Visit note: agricultural rental chain

The customer rents equipment to growers through its own depots and wants an electric multirotor drone that sprays field crops and orchards. The renters are strangers to the machine. They land it roughly, knock it against gates and hose it down. Plan on 4,000 a year.

What they asked for:
- Payload 20 kg of liquid, in a 20 L tank.
- At most 30 kg ready to fly without liquid, so two people can lift it.
- It travels assembled in a trailer bay 1.6 m square and 0.65 m high.
- The depots' chargers are for 48 V packs. Hover with a full tank should draw about 6.5 kW, and one charge must give 5 minutes of it.
- At least 6 L/min over a swath of 4 m. Some products are powders in suspension.
- The depots' filling nozzles are 60 mm across and must enter the tank.
- One person changes tank and battery without tools, within a minute.
- It flies a stored route to within 0.1 m, keeps its height over the crop and sees obstacles.
- IP67, with pesticide on every outside surface, in air up to 40 °C.
- Knocked parts are replaced at the depot with ordinary hand tools.

Works cost should stay under 5,000 euros with one battery. They compare us on price first and on repair bills second.

We have the usual means of a farm-drone maker: our own assembly, machining, sheet-metal and electronics lines, and outside suppliers for plastics, rubber, composites, castings, forgings, extrusions, wound parts and finishing.

# The design

**What the rotors must lift**

At the limits, 30 kg of aircraft and 20 kg of liquid weigh 490 N. My mass budget is lower, 26 kg with the battery, but I size for the limit. For control in gusts I want over 1.5 times the weight, so each rotor station is rated for 200 N upward: 4 × 200 / 490 = 1.6.

**Four large rotors in a 1.6 m bay**

Six rotors would survive a motor failure better. In a 1.6 m square that must hold their pods too, though, their axes sit at most about 0.73 m apart. Even with the tips touching they sweep 2.5 m², against 3.2 m² for four propellers of 1,016 mm. Hover power goes with the root of that ratio, so six need about 13% more, some 7.3 kW. Four it is. One stopped motor brings it down, though. That stays open: the customer must say whether it needs a parachute, which the model lacks.

The axes form a square of 1,188 mm, which leaves 172 mm between tips. With the blades spread it is 2.2 m wide, so something must fold. A hinged arm puts a joint where the bending is greatest, and renters would wear it loose. I fold the blades instead, 90 degrees by hand. Folded inward along each side, toward the rotor ahead or behind, they leave the aircraft about 1.35 m wide and long.

**Arms that miss the tank**

Arms that point at the centre would run into the tank and battery. I sweep the front pair 36 degrees forward of the cross axis and the rear pair 54 degrees back. All four then end in a short box ahead of the tank's sump. The price is a longer rear tube, 779 mm against 569 mm.

The rear arm is the worst case. From rotor axis to clamp edge is 743 mm, so 200 N gives 149 N m. A 40 × 36 mm tube has a section modulus of 2,160 mm³, hence 69 MPa. At the antenna's cable holes, 549 mm from the rotor, the plain stress is 51 MPa, or about 150 MPa at the hole's edge. 6061-T6 yields near 275 MPa. Fatigue there has still to be worked out from measured thrust swings.

Carbon tube would save about 0.7 kg over the set. The cost aim decides for aluminium, which also dents visibly before it breaks.

**The box and the legs**

Two A380 crossbeams carry the arm beds. Two 3 mm side plates and 2 mm 7075 plates above and below close the box. Casting puts beds, bosses and walls into one piece, and 4,000 a year carries the dies. It asks for draft both ways from the arm plane, and slides for the side pads. The upper and lower plates are laser-cut, since their many holes then need no tool. The two side plates are alike and simple, so they are stamped.

The skids are 22 mm tube in forged lugs. For a hard landing I take three times the weight on four legs, 370 N each. The front lugs bolt into the crossbeam, the rear ones into a bar behind the battery, and each has a second screw into the floor plate.

**Rotor, motor and blade**

I expect 121 N at 2,200 rpm for 5.9 N m, and about 200 N at 2,850 rpm for 9.9 N m. The direct-drive outrunner gives 6 N m continuously and 10 N m briefly. That leaves under 2% over my estimates, and with a full tank it hovers at its rating. Thrust, torque and heat must be measured, and a larger motor fitted if they fail. A gearbox would allow a smaller motor and add a part that wears in spray. Two 6902 bearings, 52 mm apart, carry the shaft, and a clip below takes the lift.

Each glass-filled nylon blade weighs about 140 g, centred some 230 mm out. At 2,850 rpm it pulls 2.9 kN. The pull passes through acetal washers onto a 10 mm steel sleeve, at about 40 MPa on the washers' spigots. The blade's eye carries 25 MPa beside its hole and about three times that at the edge; its life in wet nylon must be worked out and spin-tested. The blades are moulded, and one M6 bolt frees each.

**Pods that take the knocks**

Each motor stands on a cast pod clamped round the tube, with a TPU bumper outside. A moulded pod would be lighter. The speed controller's transistors need a metal path to the air at 40 °C, so three cast ribs reach down to them through gap pads. A foam gasket closes the split.

**Spraying powders without blocked nozzles**

Pressure nozzles have fine holes that suspensions block. A spinning disc has none. A 58 mm disc at 16,000 rpm has an edge speed of 49 m/s and breaks the film into drops. One hangs under each rotor, where the downwash carries the drops into the crop.

One pump with four valves would put moving seats into the suspension. I use four peristaltic pumps, in which only the tube is wet and the stopped rollers shut the line. At 2.8 mL a turn and 650 rpm, four give 7.3 L/min. I estimate 0.55 N m at each pump shaft, which is just what the gear motor is rated for at that speed; it gives 0.9 N m briefly. The rating leaves nothing spare, so the torque must be measured first. The pumps hang in the open under the floor, where hosing and a dip would flood a plain motor, so I buy these sealed to IP67 and ask for the rated torque outside the shaft seal.

**Tank and battery by hand**

A flat-bottomed tank over the frame would leave 10 mm of liquid over its whole floor, about 1.3 L. A sump of about 176 × 127 mm leaves a sixth of that. It reaches down between the skids, which also keeps the height low. The HDPE tank is blow-moulded with its handle, and its 76 mm filler opening takes the 60 mm nozzle.

The battery stands upright behind the sump in a keyed shaft. Its socket floats on rubber, so the contacts don't guide the pack. The spray manifold floats too, and opens the tank's valve as the tank seats. Quarter-turn latches hold both. The tank overhangs the battery and must come out first.

**Power, signals and hoses**

Hover takes 33 A an arm and 4 A for the rest: 136 A, or 6.5 kW at 48 V. Two 25 mm² leads run to bus bars in the box. In each arm a power pair, a signal cable and the hose pass through foam bungs, out of reach of branches. Arm leads have no fuse of their own, since a blown one would drop the aircraft.

Two satellite antennas stand 543 mm apart on the rear arms, outside the blade circles, and give heading as well as position. One radar looks ahead and one looks down.

The pods drain through open weep holes, and the nose, belly and tail have no seals, so under water varnish alone would not protect the boards there. The speed controllers and the hub, spray and lamp boards are therefore potted in polyurethane, 3 mm deep over the parts and 2 mm behind, and clear over the lamps. Plugs, terminals, screw holes and the speed controllers' openings for the phase leads stay free, and so do the strips under the speed controllers' gap pads, which must pass the heat. Over some 50,000 mm² of board that makes 0.25 L, or 0.3 kg.

**Building and mending it**

The frame goes together first, then tail, skids and nose, then pumps and arms. Each pod's two halves are built up separately and closed round the arm. Covers, battery and tank follow, and the blades come last. Blades, bumpers and skids come off from outside with hand tools. An arm needs the tank out, the covers and deck lifted and its lines undone. That is the price of a joint without play, but the customer has yet to say whether so long a repair will do.

**Check against the brief**

- Payload: the tank holds 20.4 L to the brim; the lift is calculated and to be tested.
- Mass: to be tested. The budget is 26 kg; my piece-by-piece estimate with aluminium arms and wiring is about 29 kg, and 29.3 kg with the potting and the sealed pump motors.
- Trailer bay: met, about 1.35 m wide and long and 0.55 m high with the blades folded inward.
- Hover power: to be tested. 6.5 kW covers 49 kg of take-off mass; at 50 kg it is nearer 6.7 kW.
- Five minutes: met by calculation. 18 Ah at 136 A lasts 7.9 minutes, or 6.4 with a fifth in reserve.
- Chargers: open. The 13 cells are 48.1 V nominal but charge to 54.6 V; the customer must confirm that the depots' chargers end there.
- Flow: 7.3 L/min by calculation, to be tested with worn tubes. Swath: to be tested.
- Filling nozzle: met, 76 mm against 60 mm.
- Change within a minute: no tools needed; the time is to be tested.
- Route, height and obstacles: to be tested.
- IP67: missed. The pump motors are sealed and most boards potted, but potting would strain the flight board's motion sensors, so it has only varnish and gets wet under water. The plugs are plain ones packed with grease, and the 48 V screw terminals and the battery connector are unsealed. The lift motors are open and need coated windings and sealed bearings, which aren't specified yet. The battery handle's screw holes break through into the pack and must end blind. Under the speed controllers' gap pads only varnish and the pad keep water off, which a dip test must confirm. A wet speed controller can stop a rotor in flight and a wet flight board all four. Before release four more things have to be worked out: a sealed case for the flight board that rides on its dampers and lets out its lead, four antenna cables and its heat; plugs sealed to IP67, with room for them on the boards; a seal for the terminals that a depot can open and renew when it changes an arm; and a battery connector that keeps water from its poles while it is plugged in. The pods can then go on draining. The model still lacks the sealed case, plugs, terminals and battery connector, and it doesn't draw the potting. The added weight has to fit into the 0.7 kg that my estimate leaves under the mass limit.
- Pesticide: not shown. Its solvents can crack the PC of the lenses, radars and antennas and the PC-ABS hood, cheeks and battery ends; soak tests under load must clear them, or another plastic replace them.
- 40 °C: to be tested. With a full tank the motors hover at their rating and the main leads carry 136 A.
- Depot repair: met for blades, bumpers and skids; slow for an arm.
- Cost: not costed. Aluminium arms, laser-cut plates and moulded blades serve it.

Blade flutter is another open risk. I estimate that it starts above 3,600 rpm in warm, wet nylon, and a whirl test must confirm it. The legs need a drop test.

design.py (build123d, millimetres) builds the pieces and their assembly, and ends with product, the parts list, where each made piece names the folder of its shop programs. Its other words: bodies: what moves as one, the first standing still; joins: how the copies of a body hold; joints: a tree, each at 0 in the pose drawn; order: each copy with the way it comes from, and how far; show: about six seconds of the product at work; carries: the load of its use; yearly: how many are made in a year; spec: the ratings, loads, sizes and flows of such a product; drives: what moves each axis; tools: tool points with their payload; balances: it walks, flies, swims or balances; harnesses: wires and cables with their ends, holds and runs, cut to length. Part 1 of 4:

FILE: design.py
"""Crop-spraying quadcopter with a 20 L tank. x to starboard, y forward, z up; the body's pieces are built with z = 0 in the plane of the arms."""
import functools
import math

from build123d import *


def sin(angle):
    return math.sin(math.radians(angle))


def cos(angle):
    return math.cos(math.radians(angle))


def tan(angle):
    return math.tan(math.radians(angle))


def both(half):
    """The whole outline from its half at +x."""
    return half + [(-x, y) for x, y in reversed(half) if x]


def twin(half):
    """The whole outline from its half at +y."""
    return half + [(x, -y) for x, y in reversed(half) if y]


def rect(x0, x1, y0, y1):
    return [(x0, y0), (x1, y0), (x1, y1), (x0, y1)]


def polar(r, count, first=0):
    return [(r * cos(first + k * 360 / count), r * sin(first + k * 360 / count)) for k in range(count)]


# ---------------------------------------------------------------- sizes
UP, DOWN, AHEAD, ASTERN, SIDES = (0, 0, 1), (0, 0, -1), (0, 1, 0), (0, -1, 0), (1, -1)
PITCH = {"M2.5": 0.45, "M3": 0.5, "M4": 0.7, "M5": 0.8, "M6": 1}

# Rotors: front left, front right, rear right, rear left
DIAGONAL, ARM_Z, SWEEP = 1680, 292, 36
FRONT_REACH, REAR_REACH = 605, 815  # rotor axis to the tube's inner end
BEARINGS = (135, 45, -45, -135)
HEADINGS = (180 - SWEEP, SWEEP, SWEEP - 90, -90 - SWEEP)
REACHES = (FRONT_REACH, FRONT_REACH, REAR_REACH, REAR_REACH)
PROP_ANGLES = (160, 137, 146, 27)
ARM_D, ARM_WALL, ARM_END = 40, 2, 36
SPLIT = 0.25  # each half of a clamp stops this far short of the tube's axis
PEG_D, ROOT_PEG, POD_PEG = 6, 37, -70  # pegs that clock the tube
BUNG_D, BUNG_H, POD_BUNG, ROOT_BUNG = 37, 6, -82, 58
BUNG_HOLES = {"hose": (0, -5, 7.8), "power": (0, 7.5, 10), "signal": (-10.5, -1, 3.4), "coax": (10.5, -1, 4.5)}  # y, z, diameter
MAST_AT, MAST_TOP, MAST_SCREW = -549, 45, 28

# Pod: x outward along the arm, origin on the rotor's axis
POD_PLAN = twin([(62, 24), (30, 62), (-30, 62), (-60, 27)])
POD_WALL, POD_DRAFT, SEAT_TOP, SEAT_ROOF, BOWL_BOTTOM = 2.2, 2, 30, 3.5, -55
POD_PROFILE = [(51, SEAT_TOP), (56, 23), (76, 12), (76, -10), (52, -24), (26, BOWL_BOTTOM)]
SLEEVE_D, SLEEVE_END = 48, -80
SLEEVE_SCREWS, SADDLE_SCREWS, LAND_SCREWS = twin([(-72, 27)]), twin([(-44, 28)]), twin([(43, 28)])  # four clamp the tube; two draw lands together
POD_SCREWS, POD_SCREW_Z, SLEEVE_EAR, SADDLE_RIB = SADDLE_SCREWS + LAND_SCREWS, -5, 7.5, 4.5
POD_GASKET, GASKET_W = 0.8, 7  # closed-cell foam, squeezed to the split
LEAD_HOLE, LEAD_COLLAR, WEEP_D, BOWL_WEEPS = 18, 6, 2.6, polar(23.2, 2, 90)
WINDOW_W, WINDOW_H, LENS_W, LENS_H, LENS_Y = 44, 22, 50, 28, 62
BUMPER_PLAN, BUMPER_SIDE = twin([(0, 66), (50, 56), (88, 22)]), twin([(-9, 23), (92, 13)])
BUMPER_WALL, BUMPER_SCREWS, BUMPER_SCREW_X = 3, [(11, 5), (-11, 5)], 66
ESC_PLAN, ESC_Z, ESC_SCREWS = twin([(54, 20), (36, 20), (36, 46), (27, 55), (-27, 55), (-34, 47)]), 16, twin([(-29, 40), (27, 41)])
BRIDGES, HEAT_PAD = [(47, -4, 90), (-11, 34, 180), (-3, -34, 0)], (26, 6, 1)  # x, y and turn of each half bridge under its heat rib
POWER_POSTS, PHASE_POSTS, TERMINAL = twin([(-19, 6.5)]), [(-7, 0), (29, 30), (29, -30)], (7.4, 7.4, 6.5)  # M4 screw terminals
BOARD = 1.6

# Lift motor
BELL_D, BELL_BORE, BELL_SKIRT, BELL_ROOF, BELL_TOP, BELL_BOSS = 98, 94, 32, 86, 90, 97
SHAFT_D, SHAFT_END, HEAD_D, HEAD_H, CLIP_D, CLIP_H, SHIM = 15, 21, 20, 3, 12, 1.3, 1
BEARING_D, BEARING_H = 28, 7  # 6902
SEAT_R = (BEARING_D - 0.02) / 2  # N7
HUB_FOOT, HUB_TOP, HUB_FLANGE, HUB_PILOT = 26, 85, 37, 34
STATOR_D, STATOR_BORE, STATOR_Z, WINDING = 84, 36, (52, 76), 7
MAGNET_Z = (50, 78)
MOTOR_SCREWS, PHASE_HOLE, VENTS, VENT_D = polar(28, 4, 45), (27, 0), polar(41, 24), 6
HUB_OUTSIDE = [(HUB_PILOT / 2 - 0.5, HUB_FOOT), (HUB_PILOT / 2, HUB_FOOT + 0.5), (HUB_PILOT / 2, SEAT_TOP), (35, SEAT_TOP), (35, HUB_FLANGE), (20, HUB_FLANGE),
               (20, STATOR_Z[0]), (STATOR_BORE / 2 - 0.02, STATOR_Z[0]), (STATOR_BORE / 2 - 0.02, HUB_TOP - 1), (STATOR_BORE / 2 - 1, HUB_TOP)]
HUB_INSIDE = [(SEAT_R + 0.5, HUB_TOP), (SEAT_R, HUB_TOP - 0.5), (SEAT_R, HUB_TOP - BEARING_H), (12.5, HUB_TOP - BEARING_H),
              (12.5, HUB_FOOT + BEARING_H), (SEAT_R, HUB_FOOT + BEARING_H), (SEAT_R, HUB_FOOT + 0.5), (SEAT_R + 0.5, HUB_FOOT)]
BELL_FIT, SHAFT_SEAT = SHAFT_D + 0.02, SHAFT_D + 0.07  # the journals slip through the bell; the seat is still tight at 80 C
BELL_OUTSIDE = [(BELL_D / 2 - 0.5, BELL_SKIRT), (BELL_D / 2, BELL_SKIRT + 0.5), (BELL_D / 2, BELL_TOP - 3), (BELL_D / 2 - 3, BELL_TOP), (24, BELL_TOP), (21, BELL_BOSS)]
BELL_SEAMS, SEAM_W, SEAM_DEPTH = (40, 81), 1.1, 0.5
BELL_INSIDE = [(BELL_FIT / 2, BELL_BOSS), (BELL_FIT / 2, BELL_ROOF), (45, BELL_ROOF), (45, MAGNET_Z[1]), (BELL_BORE / 2, MAGNET_Z[1]), (BELL_BORE / 2, BELL_SKIRT + 0.5), (BELL_BORE / 2 + 0.5, BELL_SKIRT)]

# Propeller
PIVOT, CLAMP_W, CLAMP_TOP, FORK, FORK_ROOT, CLAMP_WINDOW = 39, 30, 121, (104, 115), 20, (18, 13)
CLAMP_SCREWS, CLAMP_CORNER = both(twin([(14.5, 8)])), 4.5
BLADE_Z, EYE_D, EYE_H, EYE_BORE = sum(FORK) / 2, 32, 6, 13.2
BUSH_D, BUSH_FOOT, BUSH_FLANGE, BUSH_RECESS, SPIGOT_END = 10, 101, 1.5, 14, 0.2
CAMBER, CAMBER_RISE = 0.045, (26, 82)  # of the chord: 121 N at 2200 rpm and 5.9 N m, 203 N at 2850 rpm and 9.9 N m
# The sections are a tenth of the chord thick and full in front, which keeps flutter above 3600 rpm in warm, wet nylon
BLADE_ROWS = [(14, 14, -14, 0, 0, 5.6, 4.4), (26, 15, -17, 0, -0.5, 5.6, 4.2), (42, 18, -29, 2, -7, 6, 2.8), (60, 21, -44, 4, -15, 6, 1.5), (82, 23, -51, 6, -19, 6, 1.1),
              (110, 24, -50, 7, -17, 6, 1), (150, 24, -47, 7, -13, 6, 1), (265, 20, -39, 6, -6, 5.8, 1), (325, 17, -35, 5, -4, 5.1, 1),
              (380, 14, -31, 4, -3, 4.1, 1), (420, 11, -28, 3, -2, 3.3, 1), (446, 9, -27, 2, -2, 2.6, 1), (460, 5, -26, 0, -3, 2.1, 1), (469, -3, -25, -4, -6, 1.8, 1)]
BLADE_SECTION = [(0, 0), (0.06, 0.6), (0.15, 0.93), (0.3, 1), (0.5, 0.9), (0.75, 0.36), (1, 0)]  # share of the chord, share of the thickness

# Atomiser
SPINNER_FLOOR, SPINNER_SKIRT, SPINNER_SCREWS, SPINNER_MOTOR = -100, -118, polar(17.8, 3), (27.5, 32)
SPINNER_WALL, SPINDLE_D, SPINDLE_SCREWS, SEAL_D, SEAL_H = 2, 5, [(0, 9.5), (0, -9.5)], 9, 3
SPINNER_PROFILE = [(21.5, BOWL_BOTTOM), (21.2, -63), (18, -72), (17.4, SPINNER_SKIRT)]
DISC_D, DISC_Z, DISC_HUB, DISC_RIBS = 58, -124, -117, 24
FEED_X, FEED_PORT, FEED_Z, FEED_STEM, FEED_NUT = -27, -109, (-104, -53), (-17.6, -11), -14.3
TUBE_D, TUBE_BORE, UNION_TIP = 9.6, 6.4, 14  # 3/8 x 1/4 inch tube

# Centre frame
FLOOR, DECK, PLATE, BEAM_WALL, BEAM_DRAFT = -40, 28, 2, 4.6, 1
SADDLE, SADDLE_HALF, CAP_SCREWS, CAP_TOP, MOUTH_D, END_GAP = 72, 34, twin([(14, 27), (60, 27)]), 9, 30, 0.5
GUSSET = [(-5, -2), (7.5, -2), (7, 5), (-5, 23)]
FRONT_WALL, REAR_WALL, NOSE_BACK = 264, 47, 268
SIDE_X, SIDE_PLATE, SIDE_Y = 137, 3, (93, 197)
SIDE_SCREW_Y, SIDE_SCREW_Z = (188, 102), (-31, -14, 3, 20)
FRONT_POSTS, REAR_POSTS = both([(131, 176), (73, 257.5)]), both([(131, 114), (40, 50)])
NOSE_SCREWS, NOSE_PORTS, TAIL_PORTS, PORT_D = both([(58, 14), (58, -24)]), [(-30, -4), (0, -4), (30, -4)], both([(66, -18)]), 24
TAIL_SCREWS, TAIL_LUG = [(-33, 12), (-33, -28), (-61, 12), (-61, -28)], (-70, 22)
FLOOR_PLAN = both([(74, 266), (118, 297), (150, 297), (150, 255), (137, 200), (137, 84), (120, 30), (120, -150), (138, -172), (148, -245), (148, -276), (66, -280), (56, -262)])
DECK_PLAN = both([(84, 267), (138, 267), (150, 248), (160, 150), (160, 94), (88, 43)])
WELL, WELL_TRIM = both([(64, 18), (92.5, -10), (92.5, -205), (75, -222.5)]), (96, 2.8)  # rubber edging, length and thickness, ahead of the sump
HOSE_SLOT, PAYLOAD_PORT = (-76, 108, 78, 110), (0, 232)
BUS_X, BUS_Y, BUS_Z, BUS = (4.5, 39.5), (140, 186), -29, 5
# Lugs on the starboard bar: x, y and the way that each points. Hub, far and near front arm; far and near rear arm; main lead
BUS_FRONT, BUS_REAR, BUS_MAIN = [(10.5, 179, 90), (22, 179, 90), (33.5, 179, 53)], [(15, 147, 270), (33.5, 147, 323)], (31, 163, 0)
BUS_SCREWS, BUS_FIX, BUS_RIM, BUS_LID_SCREWS = [lug[:2] for lug in BUS_FRONT + BUS_REAR], (12, 163), -13, [(0, 155), (0, 171)]
HUB_FUSE = (14.5, 34, -13)  # from, to and depth of the holder, from its screw
LEG_BEAM = (270, 12, 20)  # joins the rear legs behind the battery
TIE_MOUNT, TIES = (12.5, 12.5, 4), [(79, -237, FLOOR + LEG_BEAM[2], -90), (104, -166, FLOOR, 0), (104, -86, FLOOR, 0), (86, 14, FLOOR, 45), (80, 124, FLOOR, 0)]
FLOAT_HOLE, FLOAT_D, FLOAT_LIP, FLOAT_SLEEVE = 9.5, 13, 1.5, 5  # rubber mounts let the manifold and the power socket follow tank and battery by 1.2
FLOAT_H = PLATE + 2 * FLOAT_LIP
CARRIER_SCREWS = [(52, 140), (-52, 140), (52, 186), (-52, 186)]

# Skids
SKID_X, SKID_Z, SKID_D, SKID_WALL, SKID_BEND, LEAN, RAKE = 222, -277, 22, 1.5, 44, 22, 31
LUG_Y, KNEE_Z, TOE_Y, SHOE_Y, SHOE_D, SHOE_L = (274, -253), -170, 287, (126, -220), 30, 44
LUG_L, LUG_BORE, LUG_SOCKET, LUG_PIN, LUG_EAR, LUG_SCREWS = 62, 22.5, 34, 48, 6, [(-26, -16), (-26, -64)]
BELLY = FLOOR - PLATE
LUG_X = SKID_X - (BELLY - SKID_Z) * tan(LEAN)
LEG_WAY, SKID_NORMAL = Vector(sin(LEAN) * cos(RAKE), sin(RAKE), -cos(LEAN) * cos(RAKE)), Vector(cos(LEAN), 0, sin(LEAN))
LUG_BOLTS, LUG_NUTS = ([(s * (LUG_X + x), y0 + e * y) for s in SIDES for y0, e in zip(LUG_Y, SIDES)] for x, y in LUG_SCREWS)  # into the beams; into the floor's nuts
LUG_WEB, LUG_THREAD = 41, 14  # a web of the front saddle stands on the lug's outer edge
# The skid's centre line in its own plane: y, and height above the runner
LEG_RISE, KNEE_RISE, LEG_SET = (BELLY - SKID_Z) / cos(LEAN), (KNEE_Z - SKID_Z) / cos(LEAN), LUG_L - LUG_SOCKET
SKID_LINE = [(LUG_Y[0] + LEG_SET * sin(RAKE), LEG_RISE - LEG_SET * cos(RAKE)), (LUG_Y[0] + (LEG_RISE - KNEE_RISE) * tan(RAKE), KNEE_RISE), (TOE_Y, 0),
             (LUG_Y[1] - LEG_RISE * tan(RAKE), 0), (LUG_Y[1] - LEG_SET * sin(RAKE), LEG_RISE - LEG_SET * cos(RAKE))]

# Nose
SHELL, CROWN_R, CROWN_AT, CHEEK_X, CHEEK_FOOT = 2.5, 530, (0, 167, -381), 173, -12
HOOD_PLAN = both([(80, 480), (182, 364), (182, 318), (165, 316), (153, 243), (124, 202), (92, 267)])
HOOD_FACET = [[(175, 340, 52), (85, 269, 129), (116, 428, 76)]]
NOSE_FRONT, NOSE_BOTTOM, NOSE_DRAFT, NOSE_RIM = 472, -66, 0.6, 140
NOSE_PLAN = both([(80, NOSE_FRONT), (169.5, 371), (169.5, 334), (72, NOSE_BACK)])
NOSE_BILGE, NOSE_CHIN = [(170, -10), (112, NOSE_BOTTOM)], [(480, -46), (400, NOSE_BOTTOM - 12)]
GILLS = (14, -6, -26)
RADAR, RADAR_Z, RADAR_SCREW = (126, 70, 22), -11, 45
CHIN_Y, CHIN_SCREW, CHIN_PORT = 398, 14, (30, 398)
HUB_BOARD, HUB_AT, HUB_SCREWS = (150, 58), (0, 320, -50), both(twin([(70, 24)]))
COMPUTER, COMPUTER_AT, COMPUTER_SCREWS, DAMPER = (110, 84), (-12, 410, -38), both(twin([(50, 22)])), 8
LID, LID_FOOT, FINS = (88, 52, 12), 3, 11
CRADLE_PLAN, CRADLE_SIDE = both([(137, 266), (149, 247), (159, 150), (159, 90)]), [(88, 20), (202, 113), (280, 132), (280, 20)]
CRADLE_WINDOW, CRADLE_POSTS = [(140, 29), (196, 60), (204, 29)], both([(131, 176), (131, 114)])

# Tail
TAIL_WALL, TAIL_X, TAIL_LEAN, TAIL_TOP, TAIL_FRONT, LAMP_STEP = 3, 124, 2, 50, -22, 38
TAIL_SIDE = [(0, -80), (0, DECK), (-88, DECK), (-110, 66), (-142, TAIL_TOP), (-226, TAIL_TOP), (-236, -80)]
TAIL_RIM = [(20, -42), (-24, -42), (-44, -62), (-124, -62), (-146, FLOOR), (-283, FLOOR), (-289, -28), (-320, -28)]
TAIL_BOX, TAIL_BOX_X = [(-200, -80), (-200, TAIL_TOP), (-260, TAIL_TOP), (-262, LAMP_STEP), (-289, LAMP_STEP), (-295, -80)], 63
HAUNCH = [[(149, -245, FLOOR), (149, -277, FLOOR), (114, -215, TAIL_TOP)], [(149, -277, FLOOR), (64, -282, FLOOR), (114, -226, TAIL_TOP)],
          [(149, -245, FLOOR), (139, -172, FLOOR), (114, -215, TAIL_TOP)], [(139, -172, FLOOR), (122, -148, FLOOR), (110, -190, TAIL_TOP)]]
LAMP, LAMP_Y, LAMP_BOARD, LAMP_SCREW, LAMP_POST = (120, 24, 13), -275.5, (104, 16), 47, 2.5
SOCKET, SOCKET_Y, SOCKET_SCREW, SOCKET_SEAT, POLE, POLE_D, SHROUD_D = (72, 22), -242, 44, -13, 14, 8, 13
LATCH_AT, LATCH_Z, LATCH_H, LATCH_KEY, LATCH_POST, DETENT = (111, -180), 54, 4, 2.2, 5.7, 0.3
TANK_LATCH = (113, -122, 84.2)
LATCHES = [(s * LATCH_AT[0], LATCH_AT[1], LATCH_Z, 90 - 90 * s) for s in SIDES] + [(s * TANK_LATCH[0], *TANK_LATCH[1:], -90) for s in SIDES]
SUMP_WELL, HEAD_BAY = both([(63, 18), (89.2, -10), (89.2, -114.4)]), rect(-92.6, 92.6, -150, -90)
GUIDE_PLAY, GUIDE_DRAFT, GUIDE_WALL, GUIDE_LEAD = 0.3, 0.55, 2.4, 0.8  # the battery's shaft
TAIL_VENT_Z = 23

# Tank
TANK_WALL, TANK_EDGE, TANK_BLEND, TANK_DRAFT = 2.6, 12, 3, 1.2  # 20.4 L to the brim
TANK_SIDE = [(-86, 32), (98, 32), (200, 117), (260, 131), (260, 155), (174, 207), (-186, 207), (-186, 116), (-104, 116), (-104, 66)]
TANK_PLAN = [(-60, 275), (81, 275), (171, 80), (171, -66), (81, -200), (-60, -200)]
TANK_FACETS = [[(171, 80, 149), (171, -66, 159), (74, 0, 206)], [(171, 80, 137), (106, 220, 161), (50, 174, 206)], [(171, -66, 169), (90, -186, 179), (66, -160, 213)]]
SUMP_PLAN, SUMP_BOTTOM = [(-60, 15), (62, 13), (88, -14), (88, -111), (-60, -114)], -202
TANK_LEDGE, LEDGE_END = rect(-112.3, -84, 68, 86), 128  # the latches close over it
SUMP_FLUTE, SIDE_DIMPLE, DENT_R, DENT_DEPTH = (-61, -60), (53, 68), 8, 2.5  # y and z of the flute's top and of the dimple
CREST_SIDE, CREST_FRONT = [(50, 185), (-12, 224), (-192, 224), (-194, 196), (-176, 160), (50, 160)], [(-60, 150), (96, 150), (52, 232), (-60, 232)]
HANDLE_LINE, HANDLE_D = [(168, 180), (116, 239), (12, 237), (-16, 196)], 21
FILLER, PROBE, DRAIN = (-138, 88, 244), (-53, 50, 250), (-48, 50, -218)  # necks: y, diameter, z of the rim
NECK_HOLE, OUTLET_Z, VALVE_D, VALVE_L, VALVE_LIFT, GASKET = 32, 30, 20, 48, 5, 2
FILLER_SKIRT, NECK_SKIRT, CAP_DRAFT, TANK_PAD, TAIL_PAD = 18, 18, 1.1, (24, 14, 4), (30, 14, 6.5)
NECK_PITCH, NECK_TURNS, NECK_THREAD, CAP_THREAD, CAP_PLAY, THREAD_START, FLANK, FILLER_HOLE = 4, 2, 1.7, 0.9, 3.5, 3, 18, 76
DRAIN_BORE, DRAIN_RING, DRAIN_RING_Z = 45, (41, 2.5), 9  # seals in the neck's bore until the cap is a turn and a half undone
PROBE_PLUG, DRAIN_PLUG = NECK_HOLE - 0.2, DRAIN_BORE - 0.4
FILLER_GASKET, PROBE_GASKET, DRAIN_GASKET = (FILLER_HOLE, FILLER[1] + CAP_PLAY + 0.6, GASKET), (PROBE_PLUG, PROBE[1], GASKET), (DRAIN_PLUG, DRAIN[1], GASKET)
SQUEEZED, NECK_FLANGE = 0.7 * GASKET, 2  # closed-cell polyethylene foam

# Pumps: z along the shaft, y up
PUMP_X, PUMP_Y, PUMP_Z = (-81, -27, 27, 81), 71, -124
TRACK, CASE_WALL, CASE_H, CASE_TOP, TUBE_Z = 23, 3, 27, 28, 15
ROLLER_D, ROLLER_H, ROLLERS, ROTOR_H, PUMP_SHAFT = 14.4, 15, polar(13.2, 3, 270), 11.5, 6  # the rollers squeeze the shut tube by a sixth; 2.8 mL a turn
ROTOR_D, ROLLER_PIN, HOSE_CLIP = 37, (4, 20), (TUBE_D - 0.3, TUBE_D + 1.1, 5)
COVER_SCREWS, GEAR_SCREWS, PUMP_MOTOR = [(21.5, -21.5), (-21.5, -21.5), (0, 26)], [(14, 0), (-14, 0)], (42, 52)
LEG, JOG_R, JOG = TRACK - TUBE_D / 2, 17, 55
OUTLET_TOP = CASE_TOP + 12
RAIL_Y, RAIL_Z, RAIL_D, RAIL_BORE, RAIL_ENDS = PUMP_Y + TUBE_Z - 2 * JOG_R * (1 - cos(JOG)), -50, 14, 10, (-110, 74)
RAIL_SCREWS = [(-72, RAIL_Y - 13), (26, RAIL_Y - 13)]
INLET_L, INLET_D, BARB_D, BARB_L = 19, 6.8, 7.8, 4  # barbs for 1/4 inch hose
BRACKET_X, BRACKET_Y, BRACKET_Z, BRACKET_TAB = 115, (8, 62), (-153, -96), 20
BRACKET_SCREWS = both([(106.2, 15), (106.2, 44)])
BRACKET_HOLES = [(x + dx, d) for x in PUMP_X for dx, d in ((0, 16.2), *((gx, 3.4) for gx, _ in GEAR_SCREWS))]
SPRAY_BOARD, SPRAY_AT, SPRAY_SCREWS = (136, 56), (0, 158, -50), both(twin([(63, 14)]))
TRAY, TRAY_BOTTOM, TRAY_SCREWS, PUMP_PORTS = (-76, 76, 114, 204), -78, both([(84, 158)]), (-51, -27, 27, 51)

# Battery
PACK_PLAN, PACK_Y = both([(76, -118), (88, -130), (88, -203), (73, -218)]), -168
PACK_GUIDE, PACK_RIBS = both([(79.4, -118), (90.4, -129), (90.4, -204), (74, -220.4)]), (-54, -18, 18, 54)  # over the ribs; its unlike corners key it
COOLING_LAND, CELL_PAD, COLLAR_WINDOW = (26, 2), (224, 134, 1.5), (146, 82)
PACK_Z, PACK_WALL, PACK_FOOT, FOOT_LEAD, PACK_HEAD = (-186, TAIL_TOP), 2.2, -203, 3.6, 96
PACK_PORTS, PACK_LEDGE = both([(78.5, -127.5), (77, -207)]), 101
PACK_HOOD, PACK_HOOD_X = [(-200, 40), (-258, 40), (-256, 77), (-214, 93), (-200, 93)], 53
CELLS, CELL_CORNER, CELL_Z, POST_Z, LINK, LINK_T = (154, 78), 7, (-180, 40), 66, 50, 3
BMS, BMS_AT, BMS_SCREWS = (48, 76), (-47, PACK_Y, 46), [(-19.5, 33.5), (19.5, -33.5)]
STRAP_Y, STRAP_SCREW, STRAP_END, STRAP_T, STRAP_POST = -172, 62, 90, 3, 8
STRAP_ARCH, STRAP_SLIDE = [(53, 0), (37, 14)], 17  # lifted, its ends slide in and leave 35 under it
STRAP_TOP, PLUG_EAR = PACK_HEAD + STRAP_T + 0.3, 4
CUSHION, LINER, LINER_SQUEEZE = (136, 72, CELL_Z[0] - PACK_Z[0]), (180, 50, 11), 3.2

# Electrics: the nets of each lead from pin 1 on, and the currents in the hover with a full tank
VOLTS, ROTOR_AMPS, PHASE_AMPS, SPRAY_AMPS, SENSOR_AMPS = 48, 32, 38, 0.9, 0.2
CAN_PAIR, PHASES, MOTOR_LEAD = ("CANH", "CANL"), "UVW", ("VM", "GND", "PWM", "TACHO")
ARM_BUS, SENSOR_BUS, PAYLOAD_BUS = ("THROTTLE", "GND", *CAN_PAIR), ("+12V", "GND", *CAN_PAIR), ("VPAY", "GND", *CAN_PAIR)
POD_BUS, COMPUTER_BUS = (ARM_BUS[0], "SGND", *CAN_PAIR), ("VFLIGHT", "GND", *CAN_PAIR, *(f"{ARM_BUS[0]}{n}" for n in range(1, 5)))
SENSOR_RAILS, SHUNT_LEAD = {"tail": "VTAIL", "radar": "VRADAR", "height": "VHEIGHT"}, ("SENSEP", "SENSEN")
BALANCE_LEAD, SWITCH_LEAD, KEYPAD_LEAD = ("GND", *(f"CELL{k}" for k in range(1, 14)), "NTC", "GND"), ("DSG", "GND", "CHG"), ("KEY", "GND", "LAMP")
PHASE_LEADS, AERIAL_PORTS = [(PHASE_HOLE[0] + x, -y) for x, y in polar(2.75, 3, 180)], (36, 18, -36, -18)


def fused(outlet):
    """The nets of one of the hub's 12 V outlets."""
    return SENSOR_RAILS[outlet], *SENSOR_BUS[1:]


def pump_lead(n):
    return [net if net == "GND" else f"{net}{n}" for net in MOTOR_LEAD]


# ---------------------------------------------------------------- features
CUT, KEEP = Mode.SUBTRACT, Mode.INTERSECT


def inset(points, by):
    """The polygon with every side moved inward."""
    corners = list(zip(points[-1:] + points[:-1], points, points[1:] + points[:1]))
    turn = math.copysign(1, sum(b[0] * c[1] - c[0] * b[1] for _, b, c in corners))
    moved = []
    for a, b, c in corners:
        m, n = (Vector(p[1] - q[1], q[0] - p[0]).normalized() * turn for p, q in ((a, b), (b, c)))
        step = (m + n) * (by / (1 + m.dot(n)))
        moved.append((b[0] + step.X, b[1] + step.Y))
    return moved


def outline(points, r=0):
    """A sketch of the polygon, its corners rounded."""
    face = Face(Wire.make_polygon([(*p, 0) for p in points]))
    return face.fillet_2d(r, face.vertices()) if r > 0 else face


def contoured(corners):
    """A sketch of the polygon whose corners (x, y, radius) are each rounded by their own."""
    face = outline([c[:2] for c in corners])
    for x, y, r in corners:
        face = face.fillet_2d(r, [face.vertices().sort_by_distance((x, y, 0))[0]])
    return face


def slab(points, z0, z1, draft=0, r=0, on=Plane.XY):
    """The polygon extruded from z0 to z1, narrowing by the draft."""
    foot = on * outline(points, r).moved(Location((0, 0, z0)))
    if not draft:
        return Solid.extrude(foot, on.z_dir * (z1 - z0))
    top = on * outline(inset(points, abs(z1 - z0) * tan(draft)), r).moved(Location((0, 0, z1)))
    return Solid.make_loft([foot.outer_wire(), top.outer_wire()], ruled=True)


def across(points, half=400):
    """A side view (y, z) extruded along x."""
    return slab(points, -half, half, on=Plane.YZ)


def along(points, half=700):
    """A front view (x, z) extruded along y."""
    return slab(points, -half, half, on=Plane.XZ)


def block(x0, x1, y0, y1, z0, z1):
    return Solid.make_box(abs(x1 - x0), abs(y1 - y0), abs(z1 - z0), Plane((min(x0, x1), min(y0, y1), min(z0, z1))))


def peg(at, d, length, way=UP, draft=0):
    """A round boss, pin or hole that starts at its full diameter."""
    on = Plane(origin=at, z_dir=way)
    return Solid.make_cone(d / 2, d / 2 - length * tan(draft), length, on) if draft else Solid.make_cylinder(d / 2, length, on)


def turned(profile):
    """The profile (radius, z) revolved about z."""
    return Solid.revolve(Plane.XZ * outline(profile), 360, Axis.Z)


def ring(bore, d, z0, z1):
    return turned([(bore / 2, z0), (d / 2, z0), (d / 2, z1), (bore / 2, z1)])


def strip(a, b, width):
    """The outline of a rib from a to b."""
    n = Vector(a[1] - b[1], b[0] - a[0]).normalized() * (width / 2)
    return [(p[0] + s * n.X, p[1] + s * n.Y) for p, s in ((a, 1), (a, -1), (b, -1), (b, 1))]


def faceted(solid, facets, wall=0):
    """Cuts a facet through each three points, on both sides of x = 0."""
    middle = solid.center()
    for corners in facets:
        for side in SIDES:
            a, b, c = (Vector(side * x, y, z) for x, y, z in corners)
            out = (b - a).cross(c - a).normalized()
            out *= math.copysign(1, out.dot(a - middle))
            solid = solid.split(Plane(origin=a - out * wall, z_dir=out), Keep.BOTTOM)
    return solid


def common(first, *others):
    for other in others:
        first = (first & other).solids()[0]
    return first


def seat(at, way=UP):
    """The place of a screw or fitting whose z points that way."""
    return Plane(origin=at, z_dir=way).location


def drilled(holes):
    """Cutters for a table of holes (mouth, way in, size, depth). A size such as "M4" is tapped so deep, and drilled three pitches further."""
    cutters = []
    for at, way, size, depth in holes:
        if isinstance(size, str):
            r, pitch = float(size[1:]) / 2, PITCH[size]
            core, end = r - pitch / 2, depth + 3 * pitch
            profile = [(0, -1), (r, -1), (r, depth), (core, depth), (core, end), (0, end + 0.6 * core)]
        else:
            profile = [(0, -1), (size / 2, -1), (size / 2, depth), (0, depth + 0.3 * size)]
        cutters.append(seat(at, way) * turned(profile))
    return cutters


# ---------------------------------------------------------------- standard parts
def hexagon(flats, z0, z1):
    return slab(polar(flats / 2 / cos(30), 6), z0, z1)


def make_cap_screw(d, length):
    """ISO 4762."""
    head, key = {2.5: (4.5, 2), 3: (5.5, 2.5), 4: (7, 3), 5: (8.5, 4)}[d]
    with BuildPart() as p:
        add(turned([(0, -length), (0.38 * d, -length), (d / 2, 0.12 * d - length), (d / 2, 0), (head / 2, 0), (head / 2, 0.9 * d), (0.45 * head, d), (0, d)]))
        add(hexagon(key, 0.45 * d, d), mode=CUT)
    return p.part


def make_button_screw(d, length):
    """ISO 7380."""
    head, key, high = *{3: (5.7, 2), 4: (7.6, 2.5), 5: (9.5, 3), 6: (10.5, 4)}[d], 0.55 * d
    with BuildPart() as p:
        add(turned([(0, -length), (0.38 * d, -length), (d / 2, 0.12 * d - length), (d / 2, 0), (head / 2, 0), (head / 2, 0.15 * high), (0.455 * head, 0.4 * high), (0.62 * key, high), (0, high)]))
        add(hexagon(key, 0.4 * high, high), mode=CUT)
    return p.part


SUNK_HEAD = 2.24


def make_sunk_screw(d, length):
    """ISO 10642."""
    head = SUNK_HEAD * d
    with BuildPart() as p:
        add(turned([(0, -length), (0.38 * d, -length), (d / 2, 0.12 * d - length), (d / 2, (d - head) / 2), (head / 2, 0), (0, 0)]))
        add(hexagon(2 * d / 3, -0.45 * d, 0), mode=CUT)
    return p.part


def make_tapping_screw(d, length):
    with BuildPart() as p:
        add(turned([(0, -length), (0.1 * d, -length), (d / 2, 0.8 * d - length), (d / 2, 0), (0.95 * d, 0), (0.95 * d, 0.48 * d), (0.62 * d, 0.83 * d), (0, 0.83 * d)]))
        with Locations((0, 0, 0.83 * d)):
            Box(d, 0.2 * d, 0.9 * d, mode=CUT)
            Box(0.2 * d, d, 0.9 * d, mode=CUT)
    return p.part


def make_nut(d, flats, high):
    with BuildPart() as p:
        add(hexagon(flats, 0, high))
        add(peg((0, 0, 0), d, high), mode=CUT)
    return p.part


def make_dome_nut():
    """DIN 1587 M4."""
    with BuildPart() as p:
        with BuildSketch(Plane.XZ):
            with BuildLine():
                Polyline((0, 8), (0, 3), (3.3, 3), (3.3, 4.7))
                RadiusArc((3.3, 4.7), (0, 8), -3.3)
            make_face()
        revolve(axis=Axis.Z)
        add(hexagon(7, 0, 3.2))
        add(peg((0, 0, 0), 4, 4.8), mode=CUT)
    return p.part


CLINCH = {4: (5.4, 7.9, 2), 5: (6.4, 8.7, 2)}  # hole, body, height


def make_clinch_nut(d):
    hole, body, high = CLINCH[d]
    with BuildPart() as p:
        add([ring(d, hole, -0.9, 0), ring(d, body, 0, high)])
    return p.part


def make_ring(bore, d, high):
    """A washer, shim, gasket, seal, standoff or bearing ring."""
    with BuildPart() as p:
        with BuildSketch():
            Circle(d / 2)
            Circle(bore / 2, mode=CUT)
        extrude(amount=high)
    return p.part


def make_insert():
    with BuildPart() as p:
        add(ring(3, 4, -4, 0))
    return p.part


def make_pin(d, length):
    with BuildPart() as p:
        add(peg((0, 0, 0), d, length))
        chamfer(p.edges().filter_by(GeomType.CIRCLE), 0.3)
    return p.part


def make_pad(length, width, high):
    with BuildPart() as p:
        with BuildSketch():
            RectangleRounded(length, width, 2)
        extrude(amount=high)
    return p.part


def make_shaft_clip():
    """DIN 6799 12."""
    with BuildPart() as p:
        with BuildSketch():
            Circle(11.5)
            Circle(CLIP_D / 2, mode=CUT)
            Rectangle(12, 10.2, align=(Align.MIN, Align.CENTER), mode=CUT)
        extrude(amount=CLIP_H)
    return p.part


def make_union(barb):
    """Barbed reducer, 1/4 inch to 5 mm."""
    with BuildPart() as p:
        add(turned([(1.8, -10), (2.7, -10), (barb / 2, -7), (barb / 2, 0), (4.8, 0), (4.8, 2), (2.5, 2), (2.5, 9), (3, 9), (2.3, UNION_TIP), (1.8, UNION_TIP)]))
    return p.part


def make_grommet(bore, hole, length):
    """z = 0 under its flange."""
    with BuildPart() as p:
        add([ring(bore, hole + 1.8, 0, 1), ring(bore, 1.03 * hole, -length, 0)])
    return p.part


def make_float_grommet():
    """z = 0 on its boss."""
    with BuildPart() as p:
        add(ring(FLOAT_SLEEVE, FLOAT_D, 0, FLOAT_H))
        add(ring(FLOAT_HOLE + 0.2, FLOAT_D + 1, FLOAT_LIP, FLOAT_LIP + PLATE), mode=CUT)
    return p.part


def make_float_sleeve():
    with BuildPart() as p:
        add([ring(3.7, FLOAT_SLEEVE, 0, FLOAT_H), ring(3.7, FLOAT_D, FLOAT_H, FLOAT_H + 1)])
    return p.part


def make_terminal():
    """Solder-in screw terminal; z = 0 on the board."""
    with BuildPart() as p:
        add(slab(centred(TERMINAL), 0, TERMINAL[2], r=0.5))
        add(peg((0, 0, 0), 4, TERMINAL[2]), mode=CUT)
    return p.part


def make_tie_mount():
    with BuildPart() as p:
        add([slab(centred(TIE_MOUNT), 0, 1.2, r=1), slab(rect(-2.5, 2.5, -4, 4), 1, TIE_MOUNT[2], 5)])
        add(block(-3, 3, -2, 2, 1.2, 2.8), mode=CUT)
    return p.part


def make_board(plan, screws, holes=()):
    with BuildPart() as p:
        with BuildSketch():
            add(outline(plan, 2))
            with Locations(screws):
                Circle(1.6, mode=CUT)
            for centre, d in holes:
                with Locations(centre):
                    Circle(d / 2, mode=CUT)
        extrude(amount=BOARD, dir=UP)
    return p.part


def make_speed_controller():
    holes = [((0, 0), 4.3), *((pin, 1.85) for pin in polar(4.15, 4, 45))]  # under each terminal
    return make_board(ESC_PLAN, ESC_SCREWS, [(PHASE_HOLE, 15), *(((x + u, v - y), d) for x, y in PHASE_POSTS + POWER_POSTS for (u, v), d in holes)])


def centred(size):
    return rect(-size[0] / 2, size[0] / 2, -size[1] / 2, size[1] / 2)


# ---------------------------------------------------------------- arms and pods
def arm_holes(reach):
    r = ARM_D / 2
    holes = [((POD_PEG, 0, r), DOWN, PEG_D + 0.2, 4), ((ROOT_PEG - reach, 0, -r), UP, PEG_D + 0.2, 4)]
    return holes + [((MAST_AT, 0, s * r), (0, 0, -s), PEG_D + 0.2, 4) for s in SIDES if reach == REAR_REACH]


def make_arm(reach):
    with BuildPart() as p:
        with BuildSketch(Plane.YZ.offset(-reach)):
            Circle(ARM_D / 2)
            Circle(ARM_D / 2 - ARM_WALL, mode=CUT)
        extrude(amount=reach - ARM_END)
        add(drilled(arm_holes(reach)), mode=CUT)
    return p.part


def make_arm_bung():
    """Foam that grips the hose and the leads and keeps them off the tube; y is up."""
    with BuildPart() as p:
        with BuildSketch():
            Circle(BUNG_D / 2)
            for x, y, d in BUNG_HOLES.values():
                with Locations((x, y)):
                    Circle(d / 2, mode=CUT)
        extrude(amount=BUNG_H)
    return p.part


@functools.cache
def pod_skin(side, wall=0):
    """The pod's upper (1) or lower (-1) half; with a wall, the room in it."""
    profile = inset(both(POD_PROFILE), wall)[:len(POD_PROFILE)]
    roof = SEAT_TOP - wall * SEAT_ROOF / POD_WALL
    walls = slab(inset(POD_PLAN, wall), side * (-1 if wall else SPLIT), roof if side > 0 else -60, POD_DRAFT, 12 - wall)
    return common(walls, turned([(0, SEAT_TOP + 5), (profile[0][0] - 3, SEAT_TOP + 5), *profile, (0, profile[-1][1])]))


def arm_bore(x0, x1):
    return peg((x0, 0, 0), ARM_D, x1 - x0, (1, 0, 0))


def pod_shell(side, features):
    """What seat and bowl share: shell, half sleeve with its ears, saddle rib and two lamp windows."""
    (x, y), (ear_x, ear_y) = SADDLE_SCREWS[0], SLEEVE_SCREWS[0]
    ears = slab(rect(ear_x - 5.5, ear_x + 5.5, -ear_y - 5, ear_y + 5), side * SPLIT, SLEEVE_EAR if side > 0 else POD_SCREW_Z, 3, 4.5)
    sleeve = common(peg((SLEEVE_END - 1, 0, 0), SLEEVE_D, 40, (1, 0, 0)), slab(rect(SLEEVE_END, -44, -30, 30), side * SPLIT, side * 26, POD_DRAFT))
    ribs = [strip((x, -y), (x, y), SADDLE_RIB), *(strip((u, v), (1.4 * u, 1.4 * v), 2) for u, v in POD_SCREWS)]
    with BuildPart() as p:
        add([pod_skin(side), sleeve, ears])
        add(pod_skin(side, POD_WALL), mode=CUT)
        for feature in [*(slab(rib, side * 1, side * 40, -1.5) for rib in ribs), *features]:
            add(feature & pod_skin(side, POD_WALL / 2))
        add([peg((u, v, 0), 7.6, 1, (0, 0, side), -3) for u, v in LAND_SCREWS])
        add(arm_bore(SLEEVE_END - 1, -ARM_END), mode=CUT)
        add([slab(rect(-WINDOW_W / 2, WINDOW_W / 2, s * LENS_Y - 6, s * LENS_Y + 6), 0, side * WINDOW_H / 2, POD_DRAFT) for s in SIDES], mode=CUT)
    return p.part


SEAT_HOLES = ([((x, y, SEAT_TOP), DOWN, 5.5, 5) for x, y in MOTOR_SCREWS] + [((*PHASE_HOLE, SEAT_TOP), DOWN, 12, 5)]
              + [((x, y, SPLIT), UP, "M4", 9) for x, y in SLEEVE_SCREWS + POD_SCREWS] + [((x, y, ESC_Z), UP, "M3", 6) for x, y in ESC_SCREWS]
              + [((POD_PLAN[0][0], y, z), (-1, 0, 0), "M3", 8) for y, z in BUMPER_SCREWS])


def make_motor_seat(machined=True):
    bosses = [peg((x, y, SPLIT), 8, 30, draft=-1.5) for x, y in POD_SCREWS] + [peg((x, y, ESC_Z), 6.5, 14, draft=-2) for x, y in ESC_SCREWS]
    ribs = [slab(centred(HEAT_PAD), ESC_Z + 0.8 * HEAT_PAD[2], SEAT_TOP, -2, 2).moved(Location((x, y, 0), (0, 0, turn))) for x, y, turn in BRIDGES]
    ribs += [slab(rect(56, 64, y - 3, y + 3), 1, 26, -1.5, 1) for y, _ in BUMPER_SCREWS]
    with BuildPart() as p:
        add(pod_shell(1, bosses + ribs))
        add(peg((POD_PEG, 0, ARM_D / 2 + 1), PEG_D, 3, DOWN, 3))
        add(peg((0, 0, SEAT_TOP), HUB_PILOT + 0.3, 5, DOWN, -3), mode=CUT)
        if machined:
            add(drilled(SEAT_HOLES), mode=CUT)
    return p.part


def bowl_pockets():
    """What the outer die forms: the screws' wells and the feed pipe's hole."""
    return [peg((x, y, POD_SCREW_Z), 8, 30, DOWN, -2) for x, y in SLEEVE_SCREWS + POD_SCREWS] + [peg((FEED_X, 0, -42), TUBE_D + 0.4, 16, DOWN, -2)]


def make_pod_bowl():
    with BuildPart() as p:
        add(pod_shell(-1, [peg((x, y, -SPLIT), 12, 40, DOWN, -2) for x, y in POD_SCREWS]))
        add(bowl_pockets(), mode=CUT)
        add([peg((x, y, POD_SCREW_Z), 4.5, 6, draft=-2) for x, y in SLEEVE_SCREWS + POD_SCREWS], mode=CUT)
        add([peg((x, y, BOWL_BOTTOM), 3.2, 3, draft=-3) for x, y in SPINNER_SCREWS], mode=CUT)
        add(peg((0, 0, BOWL_BOTTOM + POD_WALL), LEAD_HOLE + 5, LEAD_COLLAR, draft=3))  # water stays outside the collar and leaves by the weep holes
        add([peg((0, 0, BOWL_BOTTOM), LEAD_HOLE, LEAD_COLLAR + 3, draft=-3), *(peg((x, y, BOWL_BOTTOM), WEEP_D, 3, draft=-3) for x, y in BOWL_WEEPS)], mode=CUT)
    return p.part


def pod_gasket_corners():
    """Along the sleeve, round the rim and behind the lenses: x, y and radius."""
    nose, fore, aft, neck = POD_PLAN[:4]
    inner, w, back = inset(POD_PLAN, GASKET_W)[:4], WINDOW_W / 2, LENS_Y - 3
    outside = [(*nose, 12), (*fore, 12), (w, LENS_Y, 0.5), (w, back, 0.5), (-w, back, 0.5), (-w, LENS_Y, 0.5), (*aft, 12), (*neck, 5), (neck[0], SLEEVE_D / 2, 0.5),
               (SLEEVE_END, SLEEVE_D / 2, 0.5), (SLEEVE_END, ARM_D / 2, 0.5)]
    half = outside + [(inner[3][0], ARM_D / 2, 1)] + [(x, y, 5) for x, y in inner[::-1]]
    return half + [(x, -y, r) for x, y, r in half[::-1]]


def make_pod_gasket():
    with BuildPart() as p:
        extrude(contoured(pod_gasket_corners()), POD_GASKET, UP)
    return p.part


def bumper_skin(wall=0):
    solid = common(slab(inset(BUMPER_PLAN, wall), -30, 30, r=16 - wall), along(inset(BUMPER_SIDE, wall)))
    return solid.fillet(6 - wall, [e for e in solid.edges() if abs(e.center().Z) > 5])


def make_bumper():
    with BuildPart() as p:
        add(bumper_skin())
        add(bumper_skin(BUMPER_WALL), mode=CUT)
        add([peg((58, y, z), 10, 28, (1, 0, 0), -1) for y, z in BUMPER_SCREWS])
        add([peg((BUMPER_SCREW_X, y, z), 6.4, 24, (1, 0, 0), -1) for y, z in BUMPER_SCREWS], mode=CUT)
        add([peg((56, y, z), 3.2, 12, (1, 0, 0)) for y, z in BUMPER_SCREWS], mode=CUT)
        add([slab(POD_PLAN, 0, s * 30, POD_DRAFT, 12) for s in SIDES], mode=CUT)
        add(block(-5, 35, -70, 70, -30, 30), mode=CUT)
    return p.part


def make_pod_lens():
    """z = 0 on the pod's side; the rim behind plugs the window."""
    w, h, lean = WINDOW_W / 2 - 0.3, WINDOW_H / 2 - 0.3, WINDOW_H / 2 * tan(POD_DRAFT)
    plug = both([(w - lean, h), (w, 0), (w - lean, -h)])
    with BuildPart() as p:
        add(slab(centred((LENS_W, LENS_H)), 0, 1.8, 1, 4))
        fillet(p.edges().group_by(Axis.Z)[-1], 0.6)
        add(slab(plug, 0, -2.8, 0.5))
        add(slab(centred((2 * w - 3.4, 2 * h - 3)), 0, -3, -2, 1), mode=CUT)
    return p.part


def make_mast_clamp():
    """One of two like halves: its screw goes into the other's boss."""
    with BuildPart() as p:
        add(peg((-16, 0, 0), ARM_D + 6, 32, (1, 0, 0)))
        add(slab(rect(-15, 15, -30, 30), SPLIT, 30, 1), mode=KEEP)
        add(slab(rect(-8, 8, -MAST_SCREW - 6, MAST_SCREW + 6), SPLIT, 4, 2, 4))
        add([peg((0, 0, 10), 25, MAST_TOP - 10, draft=1), peg((0, -MAST_SCREW, 4), 8, 6, draft=1)])
        add([arm_bore(-20, 20), peg((0, 0, 10), 20, MAST_TOP - 13, draft=1)], mode=CUT)
        add([peg((0, 0, MAST_TOP - 4), 6.2, 5), peg((0, MAST_SCREW, 0), 3.9, 5, draft=1), peg((0, -MAST_SCREW, 0), 2.8, 10)], mode=CUT)
    return p.part


def make_antenna(d, length):
    """A sealed antenna on a hollow M6 stud."""
    with BuildPart() as p:
        add(peg((0, 0, MAST_TOP), d, length, draft=0.5))
        fillet(p.edges().sort_by(Axis.Z)[-1], 2.5)
        add(peg((0, 0, MAST_TOP), 6, 8, DOWN))
    return p.part


# ---------------------------------------------------------------- lift motor and propeller
HUB_HOLES = [((x, y, SEAT_TOP), UP, "M5", 9) for x, y in MOTOR_SCREWS] + [((*PHASE_HOLE, SEAT_TOP), UP, 12, 8)]
BELL_HOLES = [((x, y, BELL_BOSS), DOWN, "M4", 13) for x, y in CLAMP_SCREWS] + [((x, y, BELL_TOP), DOWN, VENT_D, 5) for x, y in VENTS]
CLIP_Z = HUB_FOOT - SHIM - CLIP_H


def make_stator_hub():
    with BuildPart() as p:
        with BuildSketch(Plane.XZ):
            Polygon(*HUB_OUTSIDE, *HUB_INSIDE, align=None)
        revolve(axis=Axis.Z)
        add(drilled(HUB_HOLES), mode=CUT)
    return p.part


def make_bell():
    with BuildPart() as p:
        with BuildSketch(Plane.XZ):
            Polygon(*BELL_OUTSIDE, *BELL_INSIDE, align=None)
        revolve(axis=Axis.Z)
        add([ring(BELL_D - 2 * SEAM_DEPTH, BELL_D + 1, z, z + SEAM_W) for z in BELL_SEAMS], mode=CUT)
        add(drilled(BELL_HOLES), mode=CUT)
    return p.part


def make_motor_shaft():
    with BuildPart() as p:
        add(peg((0, 0, SHAFT_END), SHAFT_D, BELL_BOSS - SHAFT_END))
        add([peg((0, 0, BELL_ROOF), SHAFT_SEAT, BELL_BOSS - BELL_ROOF), peg((0, 0, BELL_BOSS), HEAD_D - 0.06, HEAD_H)])
        ends = p.edges().filter_by(GeomType.CIRCLE).sort_by(Axis.Z)
        chamfer([ends[0], ends[-1]], 0.5)
        add(ring(CLIP_D, SHAFT_D + 1, CLIP_Z, CLIP_Z + CLIP_H + 0.05), mode=CUT)
    return p.part


def make_stator():
    """24 wound teeth."""
    z0, z1 = STATOR_Z
    with BuildPart() as p:
        with BuildSketch(Plane.XY.offset(z0)):
            Circle(STATOR_D / 2)
            Circle(STATOR_BORE / 2, mode=CUT)
            with PolarLocations(STATOR_D / 2, 24):
                Rectangle(5, 2, mode=CUT)
        extrude(amount=z1 - z0)
        add(ring(44, STATOR_D - 6, z0 - WINDING, z1 + WINDING))
    return p.part


def make_prop_clamp():
    with BuildPart() as p:
        with BuildSketch(Plane.XY.offset(BELL_BOSS)):
            SlotCenterToCenter(2 * PIVOT, CLAMP_W)
            with Locations(CLAMP_SCREWS):
                Circle(2.25, mode=CUT)
            with GridLocations(2 * PIVOT, 0, 2, 1):
                Circle(3.2, mode=CUT)
        extrude(amount=CLAMP_TOP - BELL_BOSS)
        add([slab(rect(s * FORK_ROOT, s * 70, *FORK), -20, 20, r=CLAMP_CORNER, on=Plane.XZ) for s in SIDES], mode=CUT)
        add([peg((s * PIVOT, 0, BUSH_FOOT - 0.5), BUSH_D, 30) for s in SIDES], mode=CUT)
        add([peg((s * PIVOT, 0, CLAMP_TOP), BUSH_RECESS, BUSH_FLANGE, DOWN) for s in SIDES], mode=CUT)
        add(peg((0, 0, BELL_BOSS), HEAD_D, HEAD_H + 0.5), mode=CUT)
        with BuildSketch(Plane.XZ):
            with Locations((0, BLADE_Z)):
                RectangleRounded(*CLAMP_WINDOW, CLAMP_CORNER)
        extrude(amount=CLAMP_W, both=True, mode=CUT)
    return p.part


def make_pivot_sleeve():
    with BuildPart() as p:
        add([ring(6.2, BUSH_D - 0.05, BUSH_FOOT, CLAMP_TOP), ring(6.2, BUSH_RECESS - 0.5, CLAMP_TOP - BUSH_FLANGE, CLAMP_TOP)])
        chamfer(p.edges().group_by(Axis.Z)[0].sort_by(SortBy.RADIUS)[-1], 0.4)
    return p.part

def make_pivot_washer():
    """z = 0 in the blade's middle plane."""
    with BuildPart() as p:
        add([peg((0, 0, EYE_H / 2), 26, (FORK[1] - FORK[0] - EYE_H) / 2), peg((0, 0, SPIGOT_END), EYE_BORE - 0.2, EYE_H / 2 - SPIGOT_END)])
        add(peg((0, 0, 0), BUSH_D + 0.1, EYE_H, draft=-0.6), mode=CUT)
    return p.part


def camber(row, t, hand):
    """The point of a blade section's mean line at t, from 0 at the leading edge to 1 at the trailing edge."""
    (x, y0, y1, z0, z1), (flat, full) = row[:5], CAMBER_RISE
    arch = CAMBER * (y0 - y1) * min(1, max(0, (x - flat) / (full - flat)))
    return Vector(x, hand * (y0 + (y1 - y0) * t), z0 + (z1 - z0) * t + 4 * arch * t * (1 - t))


def aerofoil(row, hand):
    thick, edge = row[5:]
    back, face = ([camber(row, t, hand) + Vector(0, 0, s * (edge + (thick - edge) * f) / 2) for t, f in BLADE_SECTION] for s in SIDES)
    steps = [t for t, _ in BLADE_SECTION]
    return Wire([Edge.make_spline(back, parameters=steps), Edge.make_line(back[-1], face[-1]), Edge.make_spline(face, parameters=steps), Edge.make_line(face[0], back[0])])


def make_blade(hand):
    """hand 1 turns anticlockwise seen from above, -1 clockwise."""
    r = EYE_D / 2
    with BuildPart() as p:
        add([slab(rect(-r, r + 14, -r, r), 0, s * EYE_H / 2, 0.7, r - 3) for s in SIDES])
        add(Solid.make_loft([aerofoil(row, hand) for row in BLADE_ROWS]))
        add([peg((0, 0, 0), EYE_BORE, EYE_H, (0, 0, s), -0.6) for s in SIDES], mode=CUT)
    return p.part


# ---------------------------------------------------------------- atomiser
def spinner_skin(wall=0, bottom=SPINNER_SKIRT):
    *upper, (r, _) = SPINNER_PROFILE
    return turned([(0, BOWL_BOTTOM), *((x - wall, z) for x, z in upper), (r - wall, bottom), (0, bottom)])


def feed_port():
    """The feed's hole, and above it the weep hole of the motor's room."""
    return peg((-10, 0, FEED_PORT), 6.3, 60, (-1, 0, 0)) + [peg((-14, 0, SPINNER_FLOOR + WEEP_D / 2 + 0.1), WEEP_D, 50, (-1, 0, 0), -0.6), block(-70, -30, -5, 5, FEED_PORT - 5, SPINNER_FLOOR + 5)]


def make_atomiser_housing():
    under = SPINNER_FLOOR - SPINNER_WALL
    with BuildPart() as p:
        add(spinner_skin())
        add([spinner_skin(SPINNER_WALL, SPINNER_FLOOR), peg((0, 0, under), 30.6, 20, DOWN, -1)], mode=CUT)
        add([peg((x, y, BOWL_BOTTOM), 6, 46, DOWN, -0.6) & spinner_skin(SPINNER_WALL / 2) for x, y in SPINNER_SCREWS])
        add(peg((0, 0, under), SEAL_D + 4, under - DISC_HUB - 1, DOWN, 1))  # isolating tube
        add([peg((0, 0, SPINNER_FLOOR), SEAL_D, SEAL_H, DOWN), peg((0, 0, SPINNER_FLOOR - SEAL_H), SEAL_D - 2, 20, DOWN, -0.6), feed_port()], mode=CUT)
        add([peg((x, y, BOWL_BOTTOM), 2.3, 8, DOWN) for x, y in SPINNER_SCREWS] + [peg((x, y, under), 2.7, SPINNER_WALL) for x, y in SPINDLE_SCREWS], mode=CUT)
    return p.part


def make_atomiser_motor():
    with BuildPart() as p:
        add(peg((0, 0, SPINNER_FLOOR), *SPINNER_MOTOR))
        chamfer(p.edges().filter_by(GeomType.CIRCLE), 0.8)
        add([peg((0, 0, SPINNER_FLOOR), SPINDLE_D + 0.06, 28), *(peg((x, y, SPINNER_FLOOR), 2.5, 6) for x, y in SPINDLE_SCREWS)], mode=CUT)
    return p.part


def make_atomiser_spindle():
    with BuildPart() as p:
        add(peg((0, 0, DISC_Z + 0.2), SPINDLE_D, SPINNER_FLOOR + 27.8 - DISC_Z))
        add(block(2, 4, -3, 3, DISC_Z, DISC_HUB), mode=CUT)
        add(peg((0, 0, DISC_Z + 0.2), 4, 4.2, DOWN))
    return p.part


def make_disc():
    r, top = DISC_D / 2, DISC_Z + 2
    with BuildPart() as p:
        add([peg((0, 0, DISC_Z), DISC_D, 2, draft=5), peg((0, 0, top), 9, DISC_HUB - top, draft=2)])
        with PolarLocations(0, DISC_RIBS):  # each rib ends in a groove and a finger that cut the film
            add([slab(rect(13, r - 5, -0.65, 0.65), top, top + 2.5, 2), slab(rect(r - 3, r - 0.6, -0.65, 0.65), top, top + 2.5, 2)])
        add(peg((0, 0, DISC_Z), SPINDLE_D + 0.04, 8) - block(2.02, 4, -3, 3, DISC_Z - 1, DISC_Z + 9), mode=CUT)
    return p.part


def make_feed_elbow():
    """Push-in elbow, 3/8 inch tube to an M6 stem."""
    shoulder, tip = (x - FEED_X for x in FEED_STEM)
    at, way = (FEED_X, 0, FEED_PORT), (1, 0, 0)
    with BuildPart() as p:
        add(peg((FEED_X, 0, FEED_PORT - 6), 13, 18))
        fillet(p.edges().sort_by(Axis.Z)[0], 1)
        add([peg(at, 9, shoulder, way), peg(at, 6, tip, way)])
        add([peg((FEED_X, 0, FEED_Z[0]), TUBE_D - 0.06, 10), peg((FEED_X, 0, FEED_PORT - 2.5), 5.5, 10), peg(at, 3.6, tip, way)], mode=CUT)
    return p.part


# ---------------------------------------------------------------- centre frame
PODS = [Location((DIAGONAL / 2 * cos(b), DIAGONAL / 2 * sin(b), 0), (0, 0, h)) for b, h in zip(BEARINGS, HEADINGS)]
ROOTS = [pod * Location((-reach, 0, 0)) for pod, reach in zip(PODS, REACHES)]


def spot(place, *at):
    return (place * Location(at)).position


def heading(place, *way):
    return spot(place, *way) - place.position


def ridge(points, low=FLOOR, high=DECK):
    """A wall of a crossbeam, drafted both ways from the parting plane."""
    return [slab(points, 0, z, BEAM_DRAFT) for z in (low, high) if z]


def post(x, y):
    return [peg((x, y, 0), 9.4, abs(z), (0, 0, z), BEAM_DRAFT) for z in (FLOOR, DECK)]


def half_pipe(d, x0, x1, side):
    return common(peg((x0 - 1, 0, 0), d, x1 - x0 + 2, (1, 0, 0)), slab(rect(x0, x1, -d, d), side * SPLIT, side * d * 0.6, 1.5))


@functools.cache
def saddle():
    """The bed of an arm: x along the tube from its inner end."""
    with BuildPart() as p:
        add([half_pipe(ARM_D + 7, -2, SADDLE, -1), slab(rect(-2, SADDLE - 1, -SADDLE_HALF, SADDLE_HALF), -SPLIT, -4.5, 3)])
        for s in SIDES:
            add(slab(strip((-2, s * 28.5), (60, s * 28.5), 4.2), -1, FLOOR, BEAM_DRAFT) & along([(-5, 0), (62, 0), (62, -12), (44, FLOOR - 1), (-5, FLOOR - 1)]))
            add(slab(strip((-2, s * 29), (9, s * 29), 6), -1, 24, BEAM_DRAFT) & along(GUSSET))
        add([peg((x, y, -1), 10, 16.5, DOWN, 1.5) for x, y in CAP_SCREWS])
        add([peg((x, y, 0), 3.9, 11.5, DOWN, 2.5) for x, y in CAP_SCREWS], mode=CUT)
        add(arm_bore(-3, SADDLE + 1).split(Plane((0, 0, -ARM_D / 2), z_dir=(ARM_D / 2, 0, END_GAP)), Keep.TOP), mode=CUT)
        add(peg((ROOT_PEG, 0, -ARM_D / 2 - 1), PEG_D, 3, draft=3))
    return p.part


def end_wall(root, y):
    """The wall that an arm butts on, from the cross wall at y to the side pad."""
    middle, way = spot(root, -BEAM_WALL / 2 - END_GAP - 0.1, 0, 0), heading(root, 0, 1, 0)
    inner, outer = middle + way * ((y - middle.Y) / way.Y), middle + way * ((SIDE_X - 3 - middle.X) / way.X)
    return (inner.X, inner.Y), (outer.X, outer.Y)


def tail_side(side, y, z, wall=0):
    """A place on the tail frame's leaning side; its z points out."""
    return seat((side * (TAIL_X - z * tan(TAIL_LEAN)), y, z), (side * cos(TAIL_LEAN), 0, sin(TAIL_LEAN))) * Location((0, 0, -wall))
